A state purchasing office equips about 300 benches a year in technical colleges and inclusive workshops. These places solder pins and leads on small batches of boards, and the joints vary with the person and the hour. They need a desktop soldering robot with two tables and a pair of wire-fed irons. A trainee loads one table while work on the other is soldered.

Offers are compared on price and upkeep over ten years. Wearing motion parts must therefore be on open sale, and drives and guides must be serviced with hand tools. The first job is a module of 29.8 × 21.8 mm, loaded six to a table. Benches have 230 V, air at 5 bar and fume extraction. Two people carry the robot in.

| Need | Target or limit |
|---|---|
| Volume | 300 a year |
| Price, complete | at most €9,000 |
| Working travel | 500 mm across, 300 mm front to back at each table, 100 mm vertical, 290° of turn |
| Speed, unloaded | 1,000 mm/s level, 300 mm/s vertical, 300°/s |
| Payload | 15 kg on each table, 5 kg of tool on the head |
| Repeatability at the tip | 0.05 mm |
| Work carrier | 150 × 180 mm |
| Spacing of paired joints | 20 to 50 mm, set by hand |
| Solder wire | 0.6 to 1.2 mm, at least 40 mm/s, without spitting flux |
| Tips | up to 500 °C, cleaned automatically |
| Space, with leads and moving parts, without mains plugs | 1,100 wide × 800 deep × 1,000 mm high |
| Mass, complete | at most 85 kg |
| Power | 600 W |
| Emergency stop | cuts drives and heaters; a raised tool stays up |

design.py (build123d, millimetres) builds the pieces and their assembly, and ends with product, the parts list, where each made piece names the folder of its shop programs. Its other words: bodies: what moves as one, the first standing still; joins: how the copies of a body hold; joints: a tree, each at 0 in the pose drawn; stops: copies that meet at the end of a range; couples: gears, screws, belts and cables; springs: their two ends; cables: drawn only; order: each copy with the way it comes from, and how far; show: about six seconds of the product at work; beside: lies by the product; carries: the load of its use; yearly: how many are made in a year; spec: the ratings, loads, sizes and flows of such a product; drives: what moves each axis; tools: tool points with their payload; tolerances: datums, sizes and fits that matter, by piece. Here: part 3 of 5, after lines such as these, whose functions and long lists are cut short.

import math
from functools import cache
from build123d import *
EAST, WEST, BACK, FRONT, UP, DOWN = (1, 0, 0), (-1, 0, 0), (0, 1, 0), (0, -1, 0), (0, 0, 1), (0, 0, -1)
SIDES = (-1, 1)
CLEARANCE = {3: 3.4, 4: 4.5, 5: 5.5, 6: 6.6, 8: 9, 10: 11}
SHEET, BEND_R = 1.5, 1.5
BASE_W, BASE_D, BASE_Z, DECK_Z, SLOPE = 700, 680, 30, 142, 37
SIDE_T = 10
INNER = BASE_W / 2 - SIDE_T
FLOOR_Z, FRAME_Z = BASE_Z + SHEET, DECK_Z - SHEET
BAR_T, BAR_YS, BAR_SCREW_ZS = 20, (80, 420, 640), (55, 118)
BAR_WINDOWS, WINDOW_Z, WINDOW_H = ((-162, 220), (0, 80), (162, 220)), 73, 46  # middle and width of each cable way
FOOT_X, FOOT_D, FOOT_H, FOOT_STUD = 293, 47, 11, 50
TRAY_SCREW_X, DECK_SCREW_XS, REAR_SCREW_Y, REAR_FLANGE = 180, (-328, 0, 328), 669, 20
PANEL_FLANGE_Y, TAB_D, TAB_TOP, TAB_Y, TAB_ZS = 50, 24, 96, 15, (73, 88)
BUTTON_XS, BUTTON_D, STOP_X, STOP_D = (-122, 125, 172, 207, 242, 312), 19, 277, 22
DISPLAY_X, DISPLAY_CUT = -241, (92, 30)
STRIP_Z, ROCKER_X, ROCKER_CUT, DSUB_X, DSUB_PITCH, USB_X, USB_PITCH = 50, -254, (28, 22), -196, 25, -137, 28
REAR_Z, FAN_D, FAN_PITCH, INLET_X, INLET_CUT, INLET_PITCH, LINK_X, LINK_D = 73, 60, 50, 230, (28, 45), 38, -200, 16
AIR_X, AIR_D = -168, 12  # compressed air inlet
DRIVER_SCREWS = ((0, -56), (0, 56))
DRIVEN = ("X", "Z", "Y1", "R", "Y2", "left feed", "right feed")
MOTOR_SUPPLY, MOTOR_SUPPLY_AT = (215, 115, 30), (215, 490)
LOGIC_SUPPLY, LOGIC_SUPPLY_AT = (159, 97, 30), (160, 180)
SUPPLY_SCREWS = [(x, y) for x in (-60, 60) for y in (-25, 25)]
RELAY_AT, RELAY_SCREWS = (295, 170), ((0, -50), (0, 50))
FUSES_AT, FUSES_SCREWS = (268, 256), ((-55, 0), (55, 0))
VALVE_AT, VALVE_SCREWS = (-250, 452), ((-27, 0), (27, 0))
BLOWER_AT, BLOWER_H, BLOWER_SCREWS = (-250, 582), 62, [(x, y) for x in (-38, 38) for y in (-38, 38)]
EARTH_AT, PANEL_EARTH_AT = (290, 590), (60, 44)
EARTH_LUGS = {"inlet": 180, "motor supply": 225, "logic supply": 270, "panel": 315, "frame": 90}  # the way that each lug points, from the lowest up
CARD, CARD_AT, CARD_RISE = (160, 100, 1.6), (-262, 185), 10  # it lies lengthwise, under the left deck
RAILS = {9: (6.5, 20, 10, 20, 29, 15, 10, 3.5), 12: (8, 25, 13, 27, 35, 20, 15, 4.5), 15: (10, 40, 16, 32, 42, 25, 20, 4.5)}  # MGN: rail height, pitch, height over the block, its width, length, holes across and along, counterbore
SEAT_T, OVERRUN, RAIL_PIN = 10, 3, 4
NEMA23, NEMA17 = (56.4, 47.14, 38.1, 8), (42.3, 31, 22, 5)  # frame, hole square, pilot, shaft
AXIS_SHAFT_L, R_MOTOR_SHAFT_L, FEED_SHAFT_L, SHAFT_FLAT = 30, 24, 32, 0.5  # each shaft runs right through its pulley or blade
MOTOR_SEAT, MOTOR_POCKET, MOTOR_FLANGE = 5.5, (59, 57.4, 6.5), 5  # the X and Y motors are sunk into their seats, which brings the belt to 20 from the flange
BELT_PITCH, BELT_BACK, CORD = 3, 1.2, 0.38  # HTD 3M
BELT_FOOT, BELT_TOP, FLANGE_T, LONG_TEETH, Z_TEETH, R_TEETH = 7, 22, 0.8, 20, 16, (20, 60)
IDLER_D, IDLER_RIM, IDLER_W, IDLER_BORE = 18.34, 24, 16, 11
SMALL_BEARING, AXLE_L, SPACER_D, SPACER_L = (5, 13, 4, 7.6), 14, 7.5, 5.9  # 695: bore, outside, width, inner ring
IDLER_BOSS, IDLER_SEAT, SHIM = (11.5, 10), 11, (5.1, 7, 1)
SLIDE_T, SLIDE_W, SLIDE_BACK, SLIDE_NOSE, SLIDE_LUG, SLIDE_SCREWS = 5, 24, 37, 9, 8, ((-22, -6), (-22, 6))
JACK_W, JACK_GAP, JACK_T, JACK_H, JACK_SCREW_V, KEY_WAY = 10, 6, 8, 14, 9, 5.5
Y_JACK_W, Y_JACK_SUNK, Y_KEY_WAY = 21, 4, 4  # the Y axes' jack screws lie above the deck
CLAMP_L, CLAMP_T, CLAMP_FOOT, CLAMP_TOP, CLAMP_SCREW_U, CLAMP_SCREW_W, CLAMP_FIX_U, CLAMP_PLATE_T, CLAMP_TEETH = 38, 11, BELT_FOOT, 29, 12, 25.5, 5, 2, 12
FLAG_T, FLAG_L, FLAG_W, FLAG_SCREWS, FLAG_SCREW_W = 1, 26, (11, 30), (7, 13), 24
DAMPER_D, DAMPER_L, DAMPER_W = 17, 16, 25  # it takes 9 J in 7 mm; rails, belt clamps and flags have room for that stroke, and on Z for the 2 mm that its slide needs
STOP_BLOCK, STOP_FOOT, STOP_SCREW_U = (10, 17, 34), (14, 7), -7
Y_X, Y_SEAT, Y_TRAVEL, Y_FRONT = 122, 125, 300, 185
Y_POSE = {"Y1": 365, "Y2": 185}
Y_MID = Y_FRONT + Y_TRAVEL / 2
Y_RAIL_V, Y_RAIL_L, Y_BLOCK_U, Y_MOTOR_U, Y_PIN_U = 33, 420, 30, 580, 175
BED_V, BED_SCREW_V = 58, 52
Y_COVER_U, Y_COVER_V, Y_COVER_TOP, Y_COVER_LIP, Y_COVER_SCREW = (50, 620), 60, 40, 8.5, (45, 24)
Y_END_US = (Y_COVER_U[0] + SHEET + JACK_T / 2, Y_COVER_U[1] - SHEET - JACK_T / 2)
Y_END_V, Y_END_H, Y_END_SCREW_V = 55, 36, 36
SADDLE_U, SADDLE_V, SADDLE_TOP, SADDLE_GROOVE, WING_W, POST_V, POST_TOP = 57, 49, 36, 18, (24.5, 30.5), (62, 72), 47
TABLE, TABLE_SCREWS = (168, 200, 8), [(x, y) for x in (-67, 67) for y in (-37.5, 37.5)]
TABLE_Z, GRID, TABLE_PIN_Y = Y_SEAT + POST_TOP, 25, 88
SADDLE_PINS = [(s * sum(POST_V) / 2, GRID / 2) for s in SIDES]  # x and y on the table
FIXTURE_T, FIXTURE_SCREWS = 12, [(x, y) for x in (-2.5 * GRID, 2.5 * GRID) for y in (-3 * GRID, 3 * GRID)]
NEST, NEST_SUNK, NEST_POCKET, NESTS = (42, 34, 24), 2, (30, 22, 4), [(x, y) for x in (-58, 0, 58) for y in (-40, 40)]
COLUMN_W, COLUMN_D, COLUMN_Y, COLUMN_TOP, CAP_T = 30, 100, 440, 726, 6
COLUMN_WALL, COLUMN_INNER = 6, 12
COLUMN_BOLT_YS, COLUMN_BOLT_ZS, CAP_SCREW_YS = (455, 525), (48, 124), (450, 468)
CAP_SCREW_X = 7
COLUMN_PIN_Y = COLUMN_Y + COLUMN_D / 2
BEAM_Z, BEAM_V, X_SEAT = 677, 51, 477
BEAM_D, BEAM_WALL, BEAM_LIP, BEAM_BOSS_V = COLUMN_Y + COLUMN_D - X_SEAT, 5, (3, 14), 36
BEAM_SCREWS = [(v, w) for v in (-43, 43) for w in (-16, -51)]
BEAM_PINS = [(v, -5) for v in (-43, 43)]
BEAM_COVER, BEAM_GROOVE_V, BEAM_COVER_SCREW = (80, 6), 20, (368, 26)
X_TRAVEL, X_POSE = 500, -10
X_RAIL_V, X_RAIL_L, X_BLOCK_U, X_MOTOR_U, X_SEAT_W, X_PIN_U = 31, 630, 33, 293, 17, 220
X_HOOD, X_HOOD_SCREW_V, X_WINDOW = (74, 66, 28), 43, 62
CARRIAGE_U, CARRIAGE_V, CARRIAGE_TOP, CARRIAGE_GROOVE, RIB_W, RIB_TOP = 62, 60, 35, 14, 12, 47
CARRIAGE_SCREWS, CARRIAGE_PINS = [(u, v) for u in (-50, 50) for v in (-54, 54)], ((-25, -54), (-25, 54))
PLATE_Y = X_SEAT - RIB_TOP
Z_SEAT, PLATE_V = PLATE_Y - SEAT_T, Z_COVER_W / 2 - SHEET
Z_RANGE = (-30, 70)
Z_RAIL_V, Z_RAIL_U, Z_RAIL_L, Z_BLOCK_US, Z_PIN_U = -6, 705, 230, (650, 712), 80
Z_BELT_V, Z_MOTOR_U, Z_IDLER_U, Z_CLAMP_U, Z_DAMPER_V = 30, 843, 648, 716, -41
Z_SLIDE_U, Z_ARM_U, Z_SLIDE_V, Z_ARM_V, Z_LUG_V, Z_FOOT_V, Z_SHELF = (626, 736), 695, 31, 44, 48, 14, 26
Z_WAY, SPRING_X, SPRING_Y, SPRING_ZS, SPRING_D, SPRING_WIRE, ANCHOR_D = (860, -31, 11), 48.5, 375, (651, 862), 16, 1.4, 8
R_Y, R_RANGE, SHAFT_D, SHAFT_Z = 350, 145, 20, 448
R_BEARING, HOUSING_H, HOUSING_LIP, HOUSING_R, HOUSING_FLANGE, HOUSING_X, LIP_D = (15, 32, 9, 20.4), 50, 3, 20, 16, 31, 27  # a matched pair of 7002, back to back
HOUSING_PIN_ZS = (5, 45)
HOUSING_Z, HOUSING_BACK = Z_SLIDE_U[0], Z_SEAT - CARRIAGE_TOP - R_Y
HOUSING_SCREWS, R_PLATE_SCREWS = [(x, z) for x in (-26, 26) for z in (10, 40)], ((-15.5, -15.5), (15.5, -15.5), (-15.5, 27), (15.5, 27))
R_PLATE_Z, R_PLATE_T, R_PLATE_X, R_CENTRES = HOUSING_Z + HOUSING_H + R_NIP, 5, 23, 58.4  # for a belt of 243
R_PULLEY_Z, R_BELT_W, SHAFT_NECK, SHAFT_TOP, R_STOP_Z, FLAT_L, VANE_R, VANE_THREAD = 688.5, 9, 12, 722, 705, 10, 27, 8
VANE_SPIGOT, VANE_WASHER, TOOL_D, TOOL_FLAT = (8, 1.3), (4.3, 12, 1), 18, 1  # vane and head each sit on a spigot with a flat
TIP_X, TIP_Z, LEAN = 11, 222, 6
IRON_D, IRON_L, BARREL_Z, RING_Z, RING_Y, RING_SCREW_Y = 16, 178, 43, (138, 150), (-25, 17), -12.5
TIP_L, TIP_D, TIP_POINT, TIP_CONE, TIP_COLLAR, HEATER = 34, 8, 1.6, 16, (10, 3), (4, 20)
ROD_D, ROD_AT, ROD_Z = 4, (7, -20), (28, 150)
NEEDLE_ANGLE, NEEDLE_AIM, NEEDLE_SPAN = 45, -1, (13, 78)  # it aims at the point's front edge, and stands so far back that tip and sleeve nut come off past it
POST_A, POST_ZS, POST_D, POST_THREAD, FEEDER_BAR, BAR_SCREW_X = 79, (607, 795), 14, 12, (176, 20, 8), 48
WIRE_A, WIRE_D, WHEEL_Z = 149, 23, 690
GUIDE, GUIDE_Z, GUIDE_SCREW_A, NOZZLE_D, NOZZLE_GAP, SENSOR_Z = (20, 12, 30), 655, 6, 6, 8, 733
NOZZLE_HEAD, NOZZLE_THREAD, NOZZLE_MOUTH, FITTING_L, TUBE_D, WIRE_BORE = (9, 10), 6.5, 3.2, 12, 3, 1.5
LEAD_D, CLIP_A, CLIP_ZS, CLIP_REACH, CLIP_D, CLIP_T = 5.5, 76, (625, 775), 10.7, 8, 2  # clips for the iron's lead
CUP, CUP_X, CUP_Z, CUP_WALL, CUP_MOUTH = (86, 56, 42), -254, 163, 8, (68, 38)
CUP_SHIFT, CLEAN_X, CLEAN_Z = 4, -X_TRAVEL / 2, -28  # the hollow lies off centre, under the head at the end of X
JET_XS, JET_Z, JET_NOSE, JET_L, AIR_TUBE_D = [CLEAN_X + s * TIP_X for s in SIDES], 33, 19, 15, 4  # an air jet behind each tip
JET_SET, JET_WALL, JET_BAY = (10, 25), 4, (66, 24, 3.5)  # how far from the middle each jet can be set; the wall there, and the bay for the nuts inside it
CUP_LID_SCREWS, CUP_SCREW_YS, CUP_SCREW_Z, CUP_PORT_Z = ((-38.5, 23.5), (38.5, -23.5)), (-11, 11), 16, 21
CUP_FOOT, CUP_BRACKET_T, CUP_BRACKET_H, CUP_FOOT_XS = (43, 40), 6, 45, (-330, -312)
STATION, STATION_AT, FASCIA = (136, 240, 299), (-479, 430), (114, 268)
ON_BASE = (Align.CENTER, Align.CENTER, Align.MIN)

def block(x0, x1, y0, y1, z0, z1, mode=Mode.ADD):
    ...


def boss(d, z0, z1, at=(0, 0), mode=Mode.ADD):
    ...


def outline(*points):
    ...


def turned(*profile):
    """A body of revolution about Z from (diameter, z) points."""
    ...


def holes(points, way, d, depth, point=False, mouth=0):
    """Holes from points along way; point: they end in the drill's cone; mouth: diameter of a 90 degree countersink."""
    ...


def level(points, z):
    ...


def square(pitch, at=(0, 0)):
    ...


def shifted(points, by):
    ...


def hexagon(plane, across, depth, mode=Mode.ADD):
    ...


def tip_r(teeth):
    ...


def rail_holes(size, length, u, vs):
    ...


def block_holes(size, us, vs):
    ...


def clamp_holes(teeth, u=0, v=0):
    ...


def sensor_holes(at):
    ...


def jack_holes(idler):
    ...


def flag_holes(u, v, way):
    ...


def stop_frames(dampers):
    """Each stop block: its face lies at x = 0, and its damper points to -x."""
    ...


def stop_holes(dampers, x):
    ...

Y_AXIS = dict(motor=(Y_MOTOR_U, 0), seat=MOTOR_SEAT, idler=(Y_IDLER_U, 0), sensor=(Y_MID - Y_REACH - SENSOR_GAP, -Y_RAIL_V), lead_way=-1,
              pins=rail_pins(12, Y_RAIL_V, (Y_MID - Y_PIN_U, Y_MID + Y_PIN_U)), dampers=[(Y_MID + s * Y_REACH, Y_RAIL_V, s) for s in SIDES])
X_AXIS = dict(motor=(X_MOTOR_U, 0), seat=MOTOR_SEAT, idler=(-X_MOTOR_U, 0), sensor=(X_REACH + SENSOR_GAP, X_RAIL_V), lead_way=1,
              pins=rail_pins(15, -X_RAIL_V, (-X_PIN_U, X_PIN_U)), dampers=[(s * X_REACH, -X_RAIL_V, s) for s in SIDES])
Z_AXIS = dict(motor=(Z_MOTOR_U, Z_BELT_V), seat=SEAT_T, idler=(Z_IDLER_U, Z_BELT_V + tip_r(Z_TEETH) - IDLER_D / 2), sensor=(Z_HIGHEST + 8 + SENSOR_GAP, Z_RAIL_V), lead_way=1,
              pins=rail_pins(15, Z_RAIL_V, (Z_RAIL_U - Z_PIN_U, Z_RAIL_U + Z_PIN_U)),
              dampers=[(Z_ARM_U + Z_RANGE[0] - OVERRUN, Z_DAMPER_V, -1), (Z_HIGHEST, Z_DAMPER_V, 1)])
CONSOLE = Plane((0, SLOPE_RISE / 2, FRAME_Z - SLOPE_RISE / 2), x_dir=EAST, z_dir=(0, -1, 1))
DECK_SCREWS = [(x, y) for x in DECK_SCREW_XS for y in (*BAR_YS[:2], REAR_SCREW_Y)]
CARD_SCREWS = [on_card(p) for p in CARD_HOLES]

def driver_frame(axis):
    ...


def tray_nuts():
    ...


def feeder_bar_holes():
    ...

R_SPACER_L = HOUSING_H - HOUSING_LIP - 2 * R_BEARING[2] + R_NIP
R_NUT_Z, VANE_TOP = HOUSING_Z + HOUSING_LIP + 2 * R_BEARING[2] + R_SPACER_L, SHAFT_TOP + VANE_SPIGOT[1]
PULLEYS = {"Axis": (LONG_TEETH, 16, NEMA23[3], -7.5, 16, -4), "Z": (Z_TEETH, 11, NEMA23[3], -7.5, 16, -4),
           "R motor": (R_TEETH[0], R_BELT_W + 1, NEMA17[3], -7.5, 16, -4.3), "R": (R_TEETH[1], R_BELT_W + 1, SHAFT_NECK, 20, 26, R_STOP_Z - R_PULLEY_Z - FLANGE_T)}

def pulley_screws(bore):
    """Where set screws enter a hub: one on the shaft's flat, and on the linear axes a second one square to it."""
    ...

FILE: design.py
# Irons and wire path

def make_iron_heater():
    """The stem that reaches into the tip, and the M12 x 1 nose."""
    stem = TIP_L - HEATER[1]
    with BuildPart() as heater:
        turned((0, stem), (HEATER[0], stem), (HEATER[0], TIP_L), (12, TIP_L), (12, BARREL_Z), (0, BARREL_Z))
    return heater.part


def make_iron():
    """Vented barrel, handle and strain relief."""
    with BuildPart() as iron:
        turned((0, BARREL_Z), (15, BARREL_Z), (15, 76), (13, 78), (13, 88), (IRON_D - 0.04, 90), (IRON_D - 0.04, IRON_L - 10), (12, IRON_L - 8), (8, IRON_L), (0, IRON_L))
        with Locations((0, 0, 52), (0, 0, 67)), PolarLocations(7.5, 6):
            Box(2, 2.4, 10, mode=Mode.SUBTRACT)
    return iron.part


def make_tip():
    """Its collar seats on the heater's nose, so that a new tip stands where the old one stood."""
    collar = TIP_L - TIP_COLLAR[1]
    with BuildPart() as tip:
        turned((0, 0), (TIP_POINT, 0), (TIP_D, TIP_CONE), (TIP_D, collar), (TIP_COLLAR[0], collar), (TIP_COLLAR[0], TIP_L), (0, TIP_L))
        holes([(0, 0, TIP_L)], DOWN, HEATER[0] + 0.1, HEATER[1] + 0.5, point=True)
    return tip.part


def make_tip_nut():
    collar = TIP_L - TIP_COLLAR[1]
    with BuildPart() as nut:
        turned((TIP_D + 0.3, collar - 5), (11, collar - 5), (15, collar + 1), (15, 35), (17, 35), (17, 42), (12, 42), (12, collar), (TIP_D + 0.3, collar))
    return nut.part


def make_needle():
    near, far = NEEDLE_SPAN
    with BuildPart() as needle:
        turned((1.5, near), (2.1, near), (2.1, near + 18), (ROD_D, near + 22), (ROD_D, far), (3, far), (3, far - 8), (1.5, far - 9))
    return needle.part


def make_wire_sensor():
    """The wire turns a slotted disc on its way through; the snout guides it to the wheels."""
    with BuildPart() as sensor:
        Box(GUIDE[0], 18, GUIDE[2], align=ON_BASE)
        with Locations(Plane((0, 0, WIRE_D), z_dir=FRONT)):
            Cylinder(3, SENSOR_Z - WHEEL_Z - 10, align=ON_BASE)
        holes([(0, 9, WIRE_D)], FRONT, 1.6, SENSOR_Z - WHEEL_Z)
        holes([(s * GUIDE_SCREW_A, 0, 0) for s in SIDES], UP, 3, 7)
    return sensor.part


def make_tube_fitting():
    with BuildPart() as fitting:
        turned((TUBE_D, -5), (5, -5), (5, 0), (7, 0), (7, FITTING_L - 3), (4.5, FITTING_L - 3), (4.5, FITTING_L - 1), (7, FITTING_L - 1), (7, FITTING_L), (TUBE_D, FITTING_L))
        hexagon(Plane.XY, 8, 5)
        boss(TUBE_D, 0, 5, mode=Mode.SUBTRACT)
    return fitting.part


def make_cable_clip():
    """Its screw lies at the origin, and the lead runs along y."""
    middle = Plane.XZ.shift_origin((-CLIP_REACH, 0, CLIP_D / 2))
    with BuildPart() as clip:
        block(-CLIP_REACH, 5, -5, 5, 0, CLIP_T)
        with Locations(middle):
            Cylinder(CLIP_D / 2, 10)
            Cylinder(LEAD_D / 2, 10, mode=Mode.SUBTRACT)
        holes([(0, 0, 0)], UP, CLEARANCE[3], CLIP_T)
    return clip.part


def make_hose_barb():
    with BuildPart() as barb:
        turned((6, -7), (10, -7), (10, 0), (12, 0), (12, 5), (8, 5), (8, 10), (9, 10), (8, 14), (9, 14), (7.5, 18), (6, 18))
        hexagon(Plane.XY, 13, 5)
        boss(6, 0, 5, mode=Mode.SUBTRACT)
    return barb.part


def make_air_jet():
    """At 5 bar its bore of 1 passes 0.8 l/s, and presses with over 50 kPa on a tip 9 away; solder clings with 1 kPa."""
    with BuildPart() as jet:
        turned((0, -JET_NOSE), (2.4, -JET_NOSE), (3.5, 3 - JET_NOSE), (3.5, -7), (5, -7), (5, 0), (8, 0), (8, JET_L - 3), (5.5, JET_L - 3), (5.5, JET_L - 1), (8, JET_L - 1), (8, JET_L), (0, JET_L))
        hexagon(Plane.XY, 8.2, 5)
        holes([(0, 0, JET_L)], DOWN, AIR_TUBE_D, JET_L - 3)
        holes([(0, 0, JET_L)], DOWN, 1, JET_L + JET_NOSE)
    return jet.part


def make_grommet(bore, hole):
    with BuildPart() as grommet:
        turned((bore, -1.5), (hole + 1.5, -1.5), (hole + 1.5, 0), (hole, 0), (hole, SHEET), (hole + 5, SHEET), (hole + 5, SHEET + 1.5), (bore, SHEET + 1.5))
    return grommet.part


# Panel parts: the panel's face lies at z = 0, their bodies below it

BUTTON_L, STOP_L, DISPLAY_L, ROCKER_L, SOCKET_L, INLET_L = 32, 40, 20, 24, 16, 45


def make_push_button():
    with BuildPart() as button:
        turned((0, -BUTTON_L), (14, -BUTTON_L), (14, -22), (BUTTON_D, -22), (BUTTON_D, 0), (22, 0), (22, 0.8), (20, 2), (16.5, 2), (16.5, 1), (15.5, 1), (15.5, 2.2), (0, 2.2))
    return button.part


def make_stop_switch():
    with BuildPart() as switch:
        turned((0, -STOP_L), (21, -STOP_L), (21, -14), (STOP_D, -14), (STOP_D, 0), (29, 0), (29, 3), (24, 5), (24, 9), (0, 9))
    return switch.part


def make_stop_mushroom():
    with BuildPart() as head:
        turned((0, 9), (20, 9), (20, 13), (30, 13), (30, 22), (0, 22))
        fillet(head.edges().sort_by(Axis.Z)[-1], 5)
    return head.part


def snap_in(cut, bezel, high, depth):
    """A case with a bezel, and a barb on a spring arm at either end."""
    x, y = cut[0] / 2 - 0.1, cut[1] / 2 - 0.1
    block(-x, x, -y, y, -depth, 0)
    block(-bezel[0] / 2, bezel[0] / 2, -bezel[1] / 2, bezel[1] / 2, 0, high)
    for s in SIDES:
        with BuildSketch(Plane.XZ) as barb:
            outline((s * (x - 0.5), -SHEET), (s * (x + 0.7), -SHEET), (s * x, -SHEET - 6), (s * (x - 0.5), -SHEET - 6))
        extrude(barb.sketch, amount=y, both=True)
        block(s * (x - 2.4), s * (x - 1), -y, y, -14, 0, Mode.SUBTRACT)
        block(s * (x - 1), s * x, -y, y, -0.3, 0, Mode.SUBTRACT)


def make_rocker_case():
    with BuildPart() as case:
        snap_in(ROCKER_CUT, (31, 25), 2, ROCKER_L)
    return case.part


def make_rocker():
    with BuildPart() as rocker:
        with BuildSketch(Plane.XZ):
            outline((-11, 2), (11, 2), (11, 6.5), (0, 4), (-11, 3))
        extrude(amount=9, both=True)
    return rocker.part


def make_display_case():
    with BuildPart() as case:
        snap_in(DISPLAY_CUT, (100, 40), 2, DISPLAY_L)
        with Locations((-30, -9, 2)), GridLocations(11, 0, 3, 1):
            Box(8, 9, 1, align=ON_BASE)
        with Locations((40, 0, 2)), GridLocations(0, 14, 1, 2):
            Box(9, 10, 1, align=ON_BASE)
    return case.part


def make_display_digits():
    with BuildPart() as digits:
        block(-45, -15, 3, 15, 2, 2.6)
    return digits.part


def make_display_keys():
    with BuildPart() as keys:
        block(-7, 31, -15, 15, 2, 2.4)
        with Locations((12, 0, 2.4)), GridLocations(12, 14, 3, 2):
            Box(9, 10, 0.8, align=ON_BASE)
    return keys.part


@cache
def make_socket(pitch, wide, high, proud):
    """A D-sub or USB socket that is screwed to the panel from the front."""
    with BuildPart() as socket:
        block(-pitch / 2 - 3.5, pitch / 2 + 3.5, -6, 6, -SHEET - 7, -SHEET)
        with BuildSketch(Plane.XY.offset(-SOCKET_L)):
            RectangleRounded(wide, high, high / 4)
        extrude(amount=SOCKET_L + proud)
        holes([(s * pitch / 2, 0, -SHEET) for s in SIDES], DOWN, 3, 7)
        if proud:
            holes([(2.77 * (k - n / 2), y, proud) for n, y in ((4, 1.4), (3, -1.4)) for k in range(n + 1)], DOWN, 1.2, 4)
        else:
            block(-6.2, 6.2, -2.6, 0.6, -9, 0, Mode.SUBTRACT)
    return socket.part


def make_mains_inlet():
    with BuildPart() as inlet:
        block(-INLET_CUT[0] / 2 + 0.5, INLET_CUT[0] / 2 - 0.5, -INLET_CUT[1] / 2 + 0.5, INLET_CUT[1] / 2 - 0.5, -INLET_L, 0)
        block(-INLET_PITCH / 2 - 5, INLET_PITCH / 2 + 5, -25, 25, 0, 3)
        block(-12, 12, -19, -1, -12, 3, Mode.SUBTRACT)  # IEC 60320 C14
        for x, y in ((-7, -12), (7, -12), (0, -8)):
            block(x - 1, x + 1, y - 2, y + 2, -12, 0)
        block(-11, 11, 5, 17, 3, 4)  # fuse drawer
        holes([(s * INLET_PITCH / 2, 0, 0) for s in SIDES], UP, CLEARANCE[3], 3)
    return inlet.part


def make_link_socket():
    with BuildPart() as socket:
        turned((0, -12), (LINK_D, -12), (LINK_D, 0), (19, 0), (19, 1.5), (LINK_D, 1.5), (LINK_D, 7), (12.5, 7), (12.5, 0), (0, 0))
    return socket.part


def make_air_inlet():
    """Takes a tube of 6 from either side."""
    with BuildPart() as inlet:
        turned((0, -16), (AIR_D, -16), (AIR_D, 0), (11, 0), (11, 12), (0, 12))
        hexagon(Plane.XY, 17, 4)
        holes([(0, 0, 12)], DOWN, 6, 28)
    return inlet.part


# Units on the tray

DRIVER_H, DRIVER_PLUG_Y, TERMINAL_H, RELAY_BASE, FUSES_H, FUSE_PITCH, VALVE, LUG_T = 35, 32, 15, 24, 18, 12, (40, 22, 26), 1


def make_driver():
    """Its terminal strips are drawn on top."""
    with BuildPart() as driver:
        block(-38, 38, -59.5, 59.5, 0, 3)
        block(-38, 38, -52, 52, 0, DRIVER_H - 8)
        for s in SIDES:
            block(-20, 20, s * DRIVER_PLUG_Y - 5, s * DRIVER_PLUG_Y + 5, 0, DRIVER_H)
        holes(level(DRIVER_SCREWS, 0), UP, CLEARANCE[3] + 0.4, 3)
    return driver.part


@cache
def make_supply(size):
    length, width, high = size
    with BuildPart() as supply:
        Box(*size, align=ON_BASE)
        block(-length / 2, 16 - length / 2, -width / 2, width / 2, TERMINAL_H, high, Mode.SUBTRACT)
        with Locations((10, 0, high - 1)), GridLocations(12, 0, 10, 1):
            Box(4, width - 30, 1, align=ON_BASE, mode=Mode.SUBTRACT)
        holes(level(SUPPLY_SCREWS, 0), UP, 3, 6)
    return supply.part


def make_relay():
    with BuildPart() as relay:
        block(-22, 22, -55, 55, 0, 3)
        block(-22, 22, -45, 45, 0, RELAY_BASE)
        block(-22, 22, -28, 28, 0, RELAY_BASE + 36)
        holes(level(RELAY_SCREWS, 0), UP, CLEARANCE[3] + 0.4, 3)
    return relay.part


def make_fuse_block():
    """An inlet and a pair of terminals for each driver behind a row of blade fuses."""
    with BuildPart() as fuses:
        block(-60, 60, -18, 18, 0, 3)
        block(-50, 50, -18, 18, 0, FUSES_H)
        with Locations((0, -8, FUSES_H)), GridLocations(FUSE_PITCH, 0, len(DRIVEN), 1):
            Box(4, 11, 9, align=ON_BASE)
        holes(level(FUSES_SCREWS, 0), UP, CLEARANCE[3] + 0.4, 3)
    return fuses.part


def make_air_valve():
    """Air enters at the back, and leaves by two ports on top; the coil stands between them."""
    long, wide, high = VALVE
    with BuildPart() as valve:
        block(-32, 32, -wide / 2, wide / 2, 0, 3)
        Box(*VALVE, align=ON_BASE)
        block(-6, 6, -wide / 2, wide / 2, 0, high + 10)
        holes([(x - VALVE_AT[0], 0, high) for x in JET_XS], DOWN, AIR_TUBE_D, 10)
        holes([(0, wide / 2, high / 2)], FRONT, 6, 10)
        holes(level(VALVE_SCREWS, 0), UP, CLEARANCE[3] + 0.4, 3)
    return valve.part


def make_blower():
    with BuildPart() as blower:
        block(-43, 43, -43, 43, 0, 3)
        turned((0, 0), (84, 0), (84, 44), (60, 50), (9, 50), (9, BLOWER_H), (6, BLOWER_H), (6, 46), (0, 46))
        holes(level(BLOWER_SCREWS, 0), UP, CLEARANCE[3] + 0.4, 3)
    return blower.part


def make_fan():
    with BuildPart() as fan:
        with BuildSketch():
            RectangleRounded(FAN_D, FAN_D, 4)
            Circle(FAN_D / 2 - 2, mode=Mode.SUBTRACT)
            Circle(13)
            with PolarLocations(20, 7):
                Rectangle(18, 2)
        extrude(amount=25)
        holes(level(square(FAN_PITCH), 0), UP, 4, 25)
    return fan.part


def make_earth_lug():
    with BuildPart() as lug:
        boss(9, 0, LUG_T)
        block(0, 14, -2.5, 2.5, 0, LUG_T)
        block(8, 14, -2.5, 2.5, 0, 5)
        boss(4.3, 0, LUG_T, mode=Mode.SUBTRACT)
    return lug.part


def make_station_case():
    """Two heater channels. Its origin is the middle of the front's lower edge."""
    wide, deep, high = STATION
    with BuildPart() as case:
        block(-wide / 2, wide / 2, 0, deep, 0, high)
        fillet(case.edges().filter_by(Axis.Y).group_by(Axis.Z)[-1], 4)
        block(-FASCIA[0] / 2, FASCIA[0] / 2, 0, 3, 3, 3 + FASCIA[1], Mode.SUBTRACT)
        for s in SIDES:  # vents
            with Locations((s * wide / 2, deep / 2, high - 70)), GridLocations(0, 12, 1, 12):
                Box(4, 4, 60, mode=Mode.SUBTRACT)
    return case.part


def make_station_fascia():
    with BuildPart() as fascia:
        block(-FASCIA[0] / 2, FASCIA[0] / 2, 1, 3, 3, 3 + FASCIA[1])
        block(4 - FASCIA[0] / 2, FASCIA[0] / 2 - 4, 0, 1, 196, FASCIA[1] - 1)  # display window
        with BuildSketch(Plane.XZ):
            with Locations((0, 206)):
                SlotOverall(24, 8)
            with Locations((-38, 236)), GridLocations(0, 17, 1, 4):
                Circle(2)
        extrude(amount=1.5)
    return fascia.part


def make_station_plate():
    with BuildPart() as plate:
        block(-46, 46, 0, 1, 134, 190)
    return plate.part


# Assembly. Each function below places the copies of one group, and gives the steps in which they go together.

places, bodies, joins, joints, couples, drives, stops, springs = {}, {"frame": []}, [], [], [], [], [], []
STANDARDS = {"Cap screw": "ISO4762", "Button screw": "ISO7380", "Flat screw": "ISO10642", "Set screw": "ISO4026"}
WORLD = Location()
Y_FRAMES = {name: Location(Plane((s * Y_X, 0, Y_SEAT), x_dir=BACK, z_dir=UP)) for name, s in zip(Y_POSE, SIDES)}
X_FRAME = Location(Plane((0, X_SEAT, BEAM_Z), x_dir=WEST, z_dir=FRONT))
CARRIAGE = Pos(X_POSE, 0, 0)
Z_FRAME = CARRIAGE * Location(Plane((0, Z_SEAT, 0), x_dir=UP, z_dir=FRONT))
R_FRAME = CARRIAGE * Pos(0, R_Y, 0)
HANDS = {-1: "left", 1: "right"}
IRONS = {s: R_FRAME * Pos(s * TIP_X, 0, TIP_Z) * Rot(0, s * LEAN, 0) for s in SIDES}
NEEDLE = Pos(0, NEEDLE_AIM, 0) * Rot(NEEDLE_ANGLE, 0, 0)


def point(frame, *at):
    return [round(v, 3) for v in (frame * Pos(*at)).position]


def toward(frame, way):
    return [round(v, 5) for v in ((frame * Pos(*way)).position - frame.position).normalized()]


def against(way):
    return tuple(-v for v in way)


def facing(at, way, x_dir=None):
    return Location(Plane(at, x_dir=x_dir, z_dir=way))


TRAY_LUGS = {name: Pos(*EARTH_AT, FLOOR_Z + k * LUG_T + 3.2 * (k > 0)) * Rot(Z=angle) for k, (name, angle) in enumerate(EARTH_LUGS.items())}
FRAME_LUG, PANEL_LUG = facing((EARTH_AT[0], BAR_YS[-1] - BAR_T / 2, WINDOW_Z), FRONT, UP), facing((*PANEL_EARTH_AT, FRAME_Z - SHEET), DOWN, EAST)


def place(piece, body, *spots):
    known = places.setdefault(piece, [])
    names = [f"{piece}-{len(known) + k + 1}" for k in range(len(spots))]
    known.extend(spots)
    bodies.setdefault(body, []).extend(names)
    return names


def put(names, way=UP, travel=60, frame=WORLD, **more):
    return [{"put": names, "from": toward(frame, way), "travel": travel, **more}]


def group(name, steps, way=UP, travel=100, frame=WORLD):
    return [{"group": name, "steps": steps}, *put([f"@{name}"], way, travel, frame)]


def screws(kind, size, body, frame, points, way, travel=None, locked=False, **more):
    """Screws whose heads bear at points, and which come from way."""
    names = place(f"{kind} screw {size}" + (", thread lock" if locked else ""), body, *[frame * facing(p, way) for p in points])
    return put(names, way, travel or int(size.split("x")[1]) + 15, frame, **more)


def pressed(piece, body, frame, points, way, into, how="press"):
    names = place(piece, body, *[frame * facing(p, way) for p in points])
    joins.extend([name, into[0], how] for name in names)
    return put(names, way, 30, frame)


def joint(name, kind, on, moves, frame, at, axis, **more):
    joints.append({"name": name, "type": kind, "on": on, "moves": moves, "at": point(frame, *at), "axis": toward(frame, axis), **more})


def guide_rails(name, size, length, u, vs, block_us, fixed, moving, frame, screw="M3x10", every=1):
    """Rails with their blocks, which are slid aside for the screws that they cover."""
    rails = place(f"{name} rail", fixed, *[frame * Pos(u, v) for v in vs])
    blocks = place(f"{name} rail block", moving, *[frame * Pos(b, v) for v in vs for b in block_us])
    heads = level(rail_holes(size, length, u, vs)[::every], RAILS[size][0] - RAILS[size][7])
    half = RAILS[size][4] / 2
    under = lambda p, shift=0: any(abs(p[0] - b - shift) < half + 3.2 for b in block_us)
    covered = [p for p in heads if under(p)]
    shift = next(s for s in sorted(range(-200, 200), key=abs) if not any(under(p, s) for p in covered) and all(abs(b + s - u) <= length / 2 - half for b in block_us))
    steps = [step for k, rail in enumerate(rails) for step in put([rail, *blocks[k * len(block_us):(k + 1) * len(block_us)]], UP, 40, frame)]
    steps += screws("Cap", screw, fixed, frame, [p for p in heads if not under(p)], UP)
    return steps + screws("Cap", screw, fixed, frame, covered, UP, aside={b: [shift * v for v in toward(frame, EAST)] for b in blocks})


def small_bearings(fixed, turning, frame, z, wheel):
    """Two 695 bearings, pressed into a wheel from the side that frame's z points to."""
    steps = []
    for k in (0, 1):
        at = frame * Pos(0, 0, z + k * SMALL_BEARING[2])
        inner, outer = place("695 inner ring", fixed, at), place("695 outer ring", turning, at)
        joins.append([outer[0], wheel[0], "press"])
        steps += put(inner + outer, UP, 25, frame)
    return steps

def home_sensor(body, frame):
    return put(place("Home sensor", body, frame), UP, 30, frame) + screws("Cap", "M3x8", body, frame, level(sensor_holes((0, 0)), 3.5), UP)


def seat_pins(axis, body, frame, seat):
    steps = pressed("Dowel 4x12", body, frame, level(axis["pins"], -SEAT_T), UP, seat)
    return steps + pressed("Dowel 4x16", body, frame, level(stop_holes(axis["dampers"], STOP_BLOCK[0] / 2), -SEAT_T), UP, seat)


def end_stops(axis, body, frame):
    steps = []
    for at in stop_frames(axis["dampers"]):
        steps += put(place("Stop block", body, frame * at), UP, 40, frame) + screws("Cap", "M5x16", body, frame * at, [(STOP_SCREW_U, 0, STOP_FOOT[1])], UP, 40)
        steps += put(place("Damper", body, frame * at * facing((0, 0, DAMPER_W), WEST)), WEST, 15, frame * at)
    return steps


def belt_drive(name, axis, fixed, moving, frame, clamp_u, plug=0):
    """Motor, pulley, idler, belt, clamp, end stops and home sensor of a linear axis. The belt is set to 65 N a run (Z 55 N)."""
    kind = "Z" if name == "Z" else "Axis"
    teeth, width = PULLEYS[kind][0], PULLEYS[kind][1] - 1
    rotor_body, idler_body = f"{name} rotor", f"{name} idler"
    seat, (jack_w, jack_sunk) = axis["seat"], (JACK_W, 0) if name in ("X", "Z") else (Y_JACK_W, Y_JACK_SUNK)
    motor, idler = frame * Pos(*axis["motor"], -seat), frame * Pos(*axis["idler"])
    stator, rotor = place(f"{kind} motor", fixed, motor * Rot(Z=plug)), place(f"{kind} motor rotor", rotor_body, motor)
    pulley = place(f"{kind} pulley", rotor_body, motor * Pos(0, 0, seat + BELT_FOOT - 0.5))
    hub, (flat, round_) = seat + BELT_FOOT - 0.5 + PULLEYS[kind][5], pulley_screws(NEMA23[3])
    locking = screws("Set", "M4x4", rotor_body, motor, [(NEMA23[3] / 2 - SHAFT_FLAT + 4, 0, hub)], flat, locked=True) + screws("Set", "M4x4", rotor_body, motor, [(0, NEMA23[3] / 2 + 4, hub)], round_, locked=True)
    steps = group(f"{name} motor", put(stator + rotor) + put(pulley, UP, 40, frame) + locking, DOWN, 120, frame)
    steps += screws("Cap", "M4x12" if name == "Z" else "M4x10", fixed, motor, level(square(NEMA23[1]), -MOTOR_FLANGE), DOWN, 130, locked=True)

    steps += put(place("Idler slide", fixed, idler), UP, 30, frame) + screws("Cap", "M4x12", fixed, idler, level(SLIDE_SCREWS, SLIDE_T), UP)
    middle, top = (IDLER_SEAT + k * SMALL_BEARING[2] for k in (1, 2))
    wheel = place("Idler", idler_body, idler * Pos(0, 0, middle - IDLER_W / 2))
    below = idler * Pos(0, 0, top) * Rot(X=180)
    steps += group(f"{name} idler", put(wheel) + small_bearings(fixed, idler_body, below, 0, wheel), UP, 30, frame)
    steps += put(place("Shim ring", fixed, idler * Pos(0, 0, top)), UP, 20, frame) + screws("Button", "M5x16", fixed, idler, [(0, 0, top + SHIM[2])], UP, locked=True)
    if name in ("X", "Z"):
        steps += put(place("Jack block", fixed, idler * Pos(-SLIDE_BACK - JACK_GAP - JACK_T / 2, 0)), UP, 30, frame)
        steps += screws("Cap", "M4x20", fixed, frame, level(jack_holes(axis["idler"]), JACK_H), UP)

    # The belt is a cut length whose ends meet in the clamp; it is drawn as one closed loop
    belt = place(f"{name[0]} belt", fixed, motor * Pos(0, 0, seat + BELT_FOOT))
    run = frame * Pos(clamp_u, axis["motor"][1] + tip_r(teeth))
    clamp = place("Belt clamp", moving, run)
    steps += [{"put": belt, "in_place": "wound"}] + [{"put": clamp, "path": [[3 * v for v in toward(frame, FRONT)], [40 * v for v in toward(frame, UP)]]}]
    steps += put(place("Clamp plate", moving, run * facing((0, BELT_BACK, 0), BACK, WEST)), UP, 40, frame)
    steps += screws("Cap", "M3x10", moving, run, [(s * CLAMP_SCREW_U, BELT_BACK + CLAMP_PLATE_T, CLAMP_SCREW_W) for s in SIDES], BACK)
    steps += screws("Cap", "M4x20", fixed, idler, [(jack_sunk - SLIDE_BACK - JACK_GAP - JACK_T, 0, jack_w)], WEST)
    steps += end_stops(axis, fixed, frame)
    steps += home_sensor(fixed, frame * Pos(*axis["sensor"]) * Rot(Z=90 - 90 * axis["lead_way"]))

    joint(rotor_body, "hinge", fixed, rotor_body, motor, (0, 0, 0), UP)
    joint(idler_body, "hinge", fixed, idler_body, idler, (0, 0, middle), UP)
    along = 1 if name != "X" else -1
    couples.append({"follows": rotor_body, "drive": name, "ratio": -along * 360 / (teeth * BELT_PITCH), "between": pulley + clamp, "belt": belt[0]})
    couples.append({"follows": idler_body, "drive": rotor_body, "between": wheel + pulley, "belt": belt[0]})
    # A stepper's force falls with speed: X and Y keep the rated figure to about 500 mm/s, and have about 70 N at the top speed
    drives.append({"joint": name, "by": stator + rotor, **(dict(rated=105, peak=155, speed=300, brake=True) if name == "Z" else dict(rated=125, peak=205, speed=1000))})
    return steps


def home_flag(body, frame, u, v, way):
    steps = put(place("Home flag", body, frame * Pos(u, v) * Rot(Z=90 - 90 * way)), (way, 0, 0), 20, frame)
    return steps + screws("Cap", "M3x6", body, frame, flag_holes(u + way * FLAG_T, v, way), (way, 0, 0), locked=True)


def on_blocks(body, frame, size, us, vs, clamp, top):
    """The screws that tie a carriage to its blocks and to the belt clamp."""
    return screws("Cap", "M3x16", body, frame, level(block_holes(size, us, vs), RAILS[size][2] + 13), UP) + screws("Flat", "M4x16", body, frame, level(clamp, top), UP)


def base_frame():
    plates = {s: place(f"{HANDS[s].title()} side plate", "frame", Location(Plane.YZ) * Pos(0, 0, s * (INNER + SIDE_T / 2) - SIDE_T / 2)) for s in SIDES}
    bars = place("Cross bar", "frame", *[Pos(0, y + BAR_T / 2) * Location(Plane.XZ) for y in BAR_YS])
    steps = put(bars)
    for bar, y in zip(bars[::2], BAR_YS[::2]):
        steps += pressed("Dowel 5x20", "frame", WORLD, [(s * Y_X, y, Y_SEAT - SEAT_T - 12) for s in SIDES], UP, [bar])
    steps += put(place("Earth lug", "frame", FRAME_LUG), FRONT, 20) + screws("Cap", "M4x8", "frame", FRAME_LUG, [(0, 0, LUG_T)], UP)
    for s in SIDES:
        out = (s, 0, 0)
        steps += put(plates[s], out, 30) + screws("Cap", "M6x20", "frame", WORLD, [(s * (BASE_W / 2 - 6), y, z) for y in BAR_YS for z in BAR_SCREW_ZS], out)
        steps += pressed("Dowel 6x20", "frame", WORLD, [(s * INNER, COLUMN_PIN_Y, z) for z in COLUMN_BOLT_ZS], out, plates[s])
    return steps


def erect_column(s):
    steps = put(place(f"{HANDS[s].title()} column", "frame", Pos(s * BASE_W / 2, 0)), (s, 0, 0), 40)
    return steps + screws("Cap", "M8x20", "frame", WORLD, [(s * INNER, y, z) for y in COLUMN_BOLT_YS for z in COLUMN_BOLT_ZS], (-s, 0, 0))


def y_module(name):
    frame, at, table = Y_FRAMES[name], Y_POSE[name], f"{name} table"
    bed = place("Y bed", "frame", frame)
    steps = put(bed) + seat_pins(Y_AXIS, "frame", frame, bed)
    steps += guide_rails("Y", 12, Y_RAIL_L, Y_MID, (-Y_RAIL_V, Y_RAIL_V), (at - Y_BLOCK_U, at + Y_BLOCK_U), "frame", table, frame)
    steps += put(place("Y end block", "frame", *[frame * Pos(u, 0) for u in Y_END_US]))
    steps += screws("Cap", "M4x20", "frame", frame, [(u, s * Y_END_SCREW_V, -SEAT_T) for u in Y_END_US for s in SIDES], DOWN)
    steps += belt_drive(name, Y_AXIS, "frame", table, frame, at, plug=180)
    joint(name, "slide", "frame", table, frame, (at, Y_RAIL_V, 6), EAST, range=[Y_FRONT - at, Y_FRONT + Y_TRAVEL - at])
    return group(f"{name} module", steps, UP, 150) + screws("Cap", "M5x20", "frame", frame, [(u, s * BED_SCREW_V, 0) for u in BAR_YS for s in SIDES], UP)


def panel_part(piece, nut, frame, points):
    """Goes in from the front, and is held by a nut behind the sheet."""
    spots = [frame * Pos(*p) for p in points]
    return put(place(piece, "frame", *spots), UP, 55, frame) + put(place(nut, "frame", *[at * Pos(0, 0, -SHEET) * Rot(X=180) for at in spots]), DOWN, 45, frame)


def electrics():
    tray = place("Tray", "frame", WORLD)
    floor, strip, wall = Pos(0, 0, FLOOR_Z), Location(Plane.XZ), facing((0, BASE_D, 0), BACK, WEST)
    steps = put(tray) + pressed("Clinch nut M4", "frame", WORLD, [(x, REAR_SCREW_Y, FRAME_Z - SHEET) for x in DECK_SCREW_XS], DOWN, tray)
    steps += pressed("Clinch nut M3", "frame", WORLD, level(tray_nuts(), BASE_Z), DOWN, tray)
    steps += pressed("Clinch nut M3", "frame", WORLD, [(INLET_X + s * INLET_PITCH / 2, BASE_D - SHEET, REAR_Z) for s in SIDES], FRONT, tray)
    steps += pressed("Standoff", "frame", WORLD, level(CARD_SCREWS, BASE_Z), UP, tray) + pressed("Earth stud", "frame", WORLD, [(*EARTH_AT, BASE_Z)], UP, tray)
    for k, lug in enumerate(TRAY_LUGS.values()):  # the inlet's earth lies under a nut of its own
        steps += put(place("Earth lug", "frame", lug))
        if k in (0, len(TRAY_LUGS) - 1):
            steps += put(place("Nut M4", "frame", lug * Pos(0, 0, LUG_T)))
    units = {"Stop relay": RELAY_AT, "Fuse block": FUSES_AT, "Air valve": VALVE_AT, "Vacuum blower": BLOWER_AT}
    steps += put(place("Stepper driver", "frame", *map(driver_frame, DRIVEN)) + [place(piece, "frame", floor * Pos(*at))[0] for piece, at in units.items()])
    steps += screws("Cap", "M3x6", "frame", floor, level(tray_nuts(), 3), UP)
    steps += put(place("Motor supply", "frame", floor * Pos(*MOTOR_SUPPLY_AT) * Rot(Z=180)) + place("Logic supply", "frame", floor * Pos(*LOGIC_SUPPLY_AT) * Rot(Z=180)))
    steps += screws("Button", "M3x6", "frame", WORLD, level(shifted(SUPPLY_SCREWS, MOTOR_SUPPLY_AT) + shifted(SUPPLY_SCREWS, LOGIC_SUPPLY_AT), BASE_Z), DOWN, locked=True)
    steps += put(place("Motion card", "frame", Pos(*CARD_AT, BASE_Z + CARD_RISE) * Rot(Z=-90)))
    steps += screws("Cap", "M3x6", "frame", WORLD, level(CARD_SCREWS, BASE_Z + CARD_RISE + CARD[2]), UP)
    steps += put(place("Fan", "frame", facing((0, BASE_D - SHEET, REAR_Z), FRONT, EAST)), FRONT, 30) + screws("Button", "M4x10", "frame", wall, level(square(FAN_PITCH, (0, REAR_Z)), 0), UP)
    steps += panel_part("Station socket", "Station socket nut", wall, [(-LINK_X, REAR_Z)]) + panel_part("Air inlet", "Air inlet nut", wall, [(-AIR_X, REAR_Z)])
    steps += put(place("Pendant socket", "frame", strip * Pos(DSUB_X, STRIP_Z)) + place("USB socket", "frame", strip * Pos(USB_X, STRIP_Z)), BACK, 20)
    steps += screws("Button", "M3x6", "frame", strip, [(x + s * pitch / 2, STRIP_Z, 0) for x, pitch in ((DSUB_X, DSUB_PITCH), (USB_X, USB_PITCH)) for s in SIDES], UP)
    case = place("Mains switch", "frame", strip * Pos(ROCKER_X, STRIP_Z))
    joins.append([case[0], tray[0], "snap"])
    steps += put(case + place("Mains switch rocker", "frame", strip * Pos(ROCKER_X, STRIP_Z)), FRONT, 40)
    steps = group("tray", steps, DOWN, 130) + screws("Button", "M4x10", "frame", WORLD, [(s * TRAY_SCREW_X, y, BASE_Z) for s in SIDES for y in BAR_YS], DOWN)
    steps += put(place("Mains inlet", "frame", wall * Pos(-INLET_X, REAR_Z)), BACK, 60) + screws("Button", "M3x6", "frame", wall, [(s * INLET_PITCH / 2 - INLET_X, REAR_Z, 3) for s in SIDES], UP)
    for k, at in enumerate(Pos(s * FOOT_X, y) for s in SIDES for y in BAR_YS[::2]):
        steps += group(f"foot {k + 1}", put(place("Foot pad", "frame", at) + place("Foot stud", "frame", at)) + put(place("Nut M10", "frame", at * Pos(0, 0, BASE_Z - 5))), DOWN, 40)
    return steps


def console():
    panel, slope = place("Front panel", "frame", WORLD), Location(CONSOLE)
    steps = put(panel) + pressed("Earth stud", "frame", WORLD, [(*PANEL_EARTH_AT, FRAME_Z)], DOWN, panel)
    steps += put(place("Earth lug", "frame", PANEL_LUG), DOWN, 20) + put(place("Nut M4", "frame", PANEL_LUG * Pos(0, 0, LUG_T)), DOWN, 20)
    for s in SIDES:
        steps += pressed("Clinch nut M3", "frame", WORLD, [(s * (INNER - SHEET), TAB_Y, z) for z in TAB_ZS], (-s, 0, 0), panel)
    steps += panel_part("Push button", "Push button nut", slope, [(x, 0) for x in BUTTON_XS])
    stop = panel_part("Emergency stop button", "Stop button nut", slope, [(STOP_X, 0)])
    stop[0]["put"] += place("Emergency stop mushroom", "frame", slope * Pos(STOP_X, 0))
    display = [place(piece, "frame", slope * Pos(DISPLAY_X, 0))[0] for piece in ("Program display", "Display digits", "Display keys")]
    joins.append([display[0], panel[0], "snap"])
    steps = group("console", steps + stop + put(display, UP, 35, slope), FRONT, 80)
    for s in SIDES:
        steps += screws("Flat", "M3x16", "frame", WORLD, [(s * BASE_W / 2, TAB_Y, z) for z in TAB_ZS], (s, 0, 0))
    steps += put([place(piece, "frame", Pos(0, 0, FRAME_Z))[0] for piece in ("Deck", "Right deck")])
    deck = place("Left deck", "frame", Pos(0, 0, FRAME_Z))
    fitting = pressed("Clinch nut M4", "frame", WORLD, [(x, R_Y, FRAME_Z) for x in CUP_FOOT_XS], DOWN, deck) + pressed("Grommet", "frame", WORLD, [(*BLOWER_AT, FRAME_Z)], UP, deck, "snap")
    fitting += pressed("Tube grommet", "frame", WORLD, [(x, VALVE_AT[1], FRAME_Z) for x in JET_XS], UP, deck, "snap")
    return steps + group("left deck", put(deck) + fitting, UP, 60) + screws("Button", "M4x10", "frame", WORLD, level(DECK_SCREWS, DECK_Z), UP)


def y_table(name):
    frame, body = Y_FRAMES[name], f"{name} table"
    saddle = frame * Pos(Y_POSE[name], 0)
    rider = place("Saddle", body, saddle)
    fitting = home_flag(body, saddle, -SADDLE_U, -Y_RAIL_V, -1) + pressed("Dowel 4x16", body, saddle, [(y, -x, POST_TOP - 10) for x, y in SADDLE_PINS], UP, rider)
    steps = group(f"{name} saddle", put(rider) + fitting, UP, 50)
    steps += on_blocks(body, saddle, 12, (-Y_BLOCK_U, Y_BLOCK_U), (-Y_RAIL_V, Y_RAIL_V), clamp_holes(LONG_TEETH), SADDLE_TOP)
    steps += put(place("Y cover", "frame", frame))
    for u, way in zip(Y_COVER_U, (WEST, EAST)):
        steps += screws("Button", "M4x10", "frame", frame, [(u, s * Y_COVER_SCREW[0], Y_COVER_SCREW[1]) for s in SIDES], way)
    top = Pos(*point(saddle, 0, 0, POST_TOP + TABLE[2]))
    table = place("Table", body, top * Pos(0, 0, -TABLE[2]))
    steps += put(table) + screws("Flat", "M5x16", body, top, level(TABLE_SCREWS, 0), UP)
    steps += pressed("Dowel 4x16", body, top, [(0, s * TABLE_PIN_Y, -TABLE[2]) for s in SIDES], UP, table)
    steps += put(place("Fixture plate", body, top)) + screws("Cap", "M4x12", body, top, level(FIXTURE_SCREWS, FIXTURE_T - 7), UP)
    steps += put(place("Nest", body, *[top * Pos(*at, FIXTURE_T - NEST_SUNK) for at in NESTS]))
    return steps + screws("Cap", "M4x20", body, top, level(NESTS, FIXTURE_T - NEST_SUNK + 12), UP)


def tip_cleaner():
    cup = Pos(CUP_X, R_Y, CUP_Z)
    steps = put(place("Cleaner cup", "frame", cup)) + put(place("Cleaner bracket", "frame", Pos(0, R_Y, DECK_Z)), WEST, 30)
    steps += screws("Cap", "M4x12", "frame", cup, [(-CUP[0] / 2 - CUP_BRACKET_T, y, CUP_SCREW_Z) for y in CUP_SCREW_YS], WEST)
    steps += screws("Button", "M8x10", "frame", cup, [(0, -CUP[1] / 2, CUP_PORT_Z)], FRONT) + put(place("Hose barb", "frame", cup * facing((CLEAN_X - CUP_X, CUP[1] / 2, CUP_PORT_Z), BACK)), BACK, 20)
    steps += put(place("Nut M5", "frame", *[cup * facing((x - CUP_X, CUP[1] / 2 - JET_WALL, JET_Z), FRONT, EAST) for x in JET_XS]))
    steps += put(place("Air jet", "frame", *[cup * facing((x - CUP_X, CUP[1] / 2, JET_Z), BACK) for x in JET_XS]), BACK, 30)
    steps += put(place("Cleaner lid", "frame", cup * Pos(0, 0, CUP[2]))) + screws("Button", "M3x6", "frame", cup, level(CUP_LID_SCREWS, CUP[2] + SHEET), UP)
    return group("cleaner", steps) + screws("Cap", "M4x12", "frame", WORLD, [(x, R_Y, DECK_Z + CUP_BRACKET_T) for x in CUP_FOOT_XS], UP)


def bridge():
    """The beam slides onto the left column by its dowels, and the right column then slides onto beam and base together."""
    frame, at = X_FRAME, -X_POSE
    carriage = frame * Pos(at, 0)
    beam = place("Beam", "frame", frame)
    steps = put(beam) + seat_pins(X_AXIS, "frame", frame, beam)
    for s in SIDES:
        steps += pressed("Dowel 5x20", "frame", frame, [(s * (BASE_W / 2 - 10), v, w) for v, w in BEAM_PINS], (s, 0, 0), beam)
    steps += guide_rails("X", 15, X_RAIL_L, 0, (-X_RAIL_V, X_RAIL_V), (at - X_BLOCK_U, at + X_BLOCK_U), "frame", "carriage", frame)
    steps += belt_drive("X", X_AXIS, "frame", "carriage", frame, at)
    hood = frame * Pos(X_MOTOR_U, 0, -BEAM_D) * Rot(X=180)
    steps += put(place("X motor hood", "frame", hood), BACK, 40) + screws("Button", "M4x8", "frame", hood, [(0, s * X_HOOD_SCREW_V, SHEET) for s in SIDES], UP)
    plate = place("X carriage", "carriage", carriage)
    fitting = home_flag("carriage", carriage, CARRIAGE_U, X_RAIL_V, 1) + pressed("Dowel 5x20", "carriage", carriage, level(CARRIAGE_PINS, RIB_TOP - 12), UP, plate)
    steps += group("X carriage", put(plate) + fitting, FRONT, 50)
    steps += on_blocks("carriage", carriage, 15, (-X_BLOCK_U, X_BLOCK_U), (-X_RAIL_V, X_RAIL_V), clamp_holes(LONG_TEETH), CARRIAGE_TOP)
    steps = erect_column(-1) + group("beam", steps, EAST, 40)
    for s in SIDES:
        steps += erect_column(s) if s > 0 else []
        steps += screws("Cap", "M6x25", "frame", WORLD, [(s * (BASE_W / 2 + COLUMN_INNER), X_SEAT - w, BEAM_Z + v) for v, w in BEAM_SCREWS], (s, 0, 0))
        top = Pos(s * BASE_W / 2, 0, COLUMN_TOP)
        steps += put(place(f"{HANDS[s].title()} column cap", "frame", top)) + screws("Button", "M4x12", "frame", top, [(s * CAP_SCREW_X, y, CAP_T) for y in CAP_SCREW_YS], UP)
    cover = frame * Pos(0, 0, X_SEAT - COLUMN_Y)
    steps += put(place("Beam cover", "frame", cover), FRONT, 40)
    steps += screws("Flat", "M4x12", "frame", cover, [(u * BEAM_COVER_SCREW[0], v * BEAM_COVER_SCREW[1], BEAM_COVER[1]) for u in SIDES for v in SIDES], UP)
    joint("X", "slide", "frame", "carriage", frame, (at, X_RAIL_V, 8), WEST, range=[-X_TRAVEL / 2 - X_POSE, X_TRAVEL / 2 - X_POSE])
    return steps


def r_spindle():
    frame, foot = R_FRAME, HOUSING_Z + HOUSING_LIP
    housing = place("R housing", "quill", frame * Pos(0, 0, HOUSING_Z))
    steps = put(housing)
    for z in (foot, foot + R_BEARING[2] + R_SPACER_L):
        outer = place("7002 outer ring", "quill", frame * Pos(0, 0, z))
        joins.append([outer[0], housing[0], "press"])
        steps += put(outer + place("7002 inner ring", "head", frame * Pos(0, 0, z)))
        if z == foot:
            steps += put([place(piece, body, frame * Pos(0, 0, foot + R_BEARING[2]))[0] for piece, body in (("Outer spacer", "quill"), ("Inner spacer", "head"))])
    steps += put(place("R shaft", "head", frame), DOWN, 110) + put(place("Lock nut", "head", frame * Pos(0, 0, R_NUT_Z)))
    steps += put(place("R motor plate", "quill", frame * Pos(0, 0, R_PLATE_Z))) + screws("Cap", "M4x12", "quill", frame, level(R_PLATE_SCREWS, R_PLATE_Z + R_PLATE_T), UP)
    motor = frame * Pos(0, -R_CENTRES, R_PLATE_Z)
    stator, rotor = place("R motor", "quill", motor), place("R motor rotor", "R rotor", motor)
    steps += put(stator + rotor, DOWN, 40) + screws("Cap", "M3x8", "quill", motor, level(square(NEMA17[1]), R_PLATE_T), UP)
    teeth_z = R_PULLEY_Z + FLANGE_T
    pinion, wheel = place("R motor pulley", "R rotor", frame * Pos(0, -R_CENTRES, teeth_z)), place("R pulley", "head", frame * Pos(0, 0, teeth_z) * Rot(Z=-90))
    steps += put(pinion + wheel) + screws("Set", "M4x6", "R rotor", motor, [(NEMA17[3] / 2 - SHAFT_FLAT + 6, 0, teeth_z - 4.3 - R_PLATE_Z)], EAST, locked=True)
    belt = place("R belt", "quill", frame * Pos(0, -R_CENTRES, teeth_z + 0.5) * Rot(Z=-90))
    # The large pulley's screw bears on the shaft's flat, and its head meets the stop pin about 23 degrees past either end of the range.
    steps += [{"put": belt, "in_place": "wound"}] + screws("Cap", "M4x20", "head", frame, [(0, SHAFT_FLAT - SHAFT_NECK / 2 - 20, R_STOP_Z)], FRONT, locked=True)
    steps += put(place("R vane", "head", frame * Pos(0, 0, SHAFT_TOP))) + put(place("Vane washer", "head", frame * Pos(0, 0, SHAFT_TOP + SHEET)))
    steps += screws("Cap", "M4x8", "head", frame, [(0, 0, SHAFT_TOP + SHEET + VANE_WASHER[2])], UP, locked=True)
    steps += put(place("Short spring post", "quill", frame * facing((HOUSING_X, SPRING_Y - R_Y, SPRING_ZS[0]), EAST)), EAST, 20)
    joint("R", "hinge", "quill", "head", frame, (0, 0, HOUSING_Z + HOUSING_H / 2), UP, range=[-R_RANGE, R_RANGE])
    joint("R rotor", "hinge", "quill", "R rotor", motor, (0, 0, 0), UP)
    couples.append({"follows": "R rotor", "drive": "R", "ratio": R_TEETH[1] / R_TEETH[0], "between": pinion + wheel, "belt": belt[0]})
    drives.append({"joint": "R", "by": stator + rotor, "rated": 0.9, "peak": 1.35, "speed": 300})
    return group("R spindle", steps, FRONT, 60) + screws("Cap", "M5x25", "quill", frame, [(x, HOUSING_BACK - HOUSING_FLANGE, HOUSING_Z + z) for x, z in HOUSING_SCREWS], FRONT, 130)


def z_unit():
    frame = Z_FRAME
    plate = place("Back plate", "carriage", frame)
    steps = put(plate) + seat_pins(Z_AXIS, "carriage", frame, plate) + guide_rails("Z", 15, Z_RAIL_L, Z_RAIL_U, (Z_RAIL_V,), Z_BLOCK_US, "carriage", "quill", frame)
    steps += belt_drive("Z", Z_AXIS, "carriage", "quill", frame, Z_CLAMP_U, plug=-90)
    steps += put(place("Long spring post", "carriage", frame * Pos(SPRING_ZS[1], -SPRING_X)), FRONT, 20)
    steps += put(place("Feeder bar", "carriage", *[CARRIAGE * facing((0, PLATE_Y, z), BACK, EAST) for z in POST_ZS]), BACK, 20)
    steps += screws("Cap", "M4x16", "carriage", frame, level(feeder_bar_holes(), -SEAT_T - FEEDER_BAR[2]), DOWN)
    steps += put(place("Feeder post", "carriage", *[CARRIAGE * facing((s * POST_A, PLATE_Y, z), FRONT) for s in SIDES for z in POST_ZS]), FRONT, 20)
    steps += screws("Cap", "M5x16", "carriage", CARRIAGE, [(s * POST_A, PLATE_Y + FEEDER_BAR[2], z) for s in SIDES for z in POST_ZS], BACK)
    steps = group("Z drive", steps, FRONT, 150) + screws("Cap", "M5x16", "carriage", frame, [(BEAM_Z - v, u, -5.5) for u, v in CARRIAGE_SCREWS], UP)
    slide = place("Z slide", "quill", frame)
    fitting = home_flag("quill", frame, Z_SLIDE_U[1], Z_RAIL_V, 1) + pressed("Dowel 4x24", "quill", frame, [(R_STOP_Z, 0, CARRIAGE_TOP - 11)], UP, slide)
    fitting += pressed("Dowel 4x16", "quill", frame, [(HOUSING_Z + z, Z_RAIL_V, CARRIAGE_TOP - 8) for z in HOUSING_PIN_ZS], UP, slide)
    steps += group("Z slide", put(slide) + fitting, FRONT, 60) + on_blocks("quill", frame, 15, Z_BLOCK_US, (Z_RAIL_V,), clamp_holes(Z_TEETH, Z_CLAMP_U, Z_BELT_V), CARRIAGE_TOP)
    steps += home_sensor("quill", frame * Pos(SHAFT_TOP + SHEET / 2, Z_RAIL_V, CARRIAGE_TOP) * Rot(Z=-90)) + r_spindle()
    low, high = (point(CARRIAGE, SPRING_X, SPRING_Y, z - s * ANCHOR_D / 2) for z, s in zip(SPRING_ZS, SIDES))
    spring = place("Balance spring", "carriage", Pos(*low))
    springs.append({"copy": spring[0], "from": ["quill", low], "to": ["carriage", high]})
    joint("Z", "slide", "carriage", "quill", frame, (Z_BLOCK_US[0], Z_RAIL_V, 8), EAST, range=list(Z_RANGE))
    return steps + put(spring, EAST, 30)
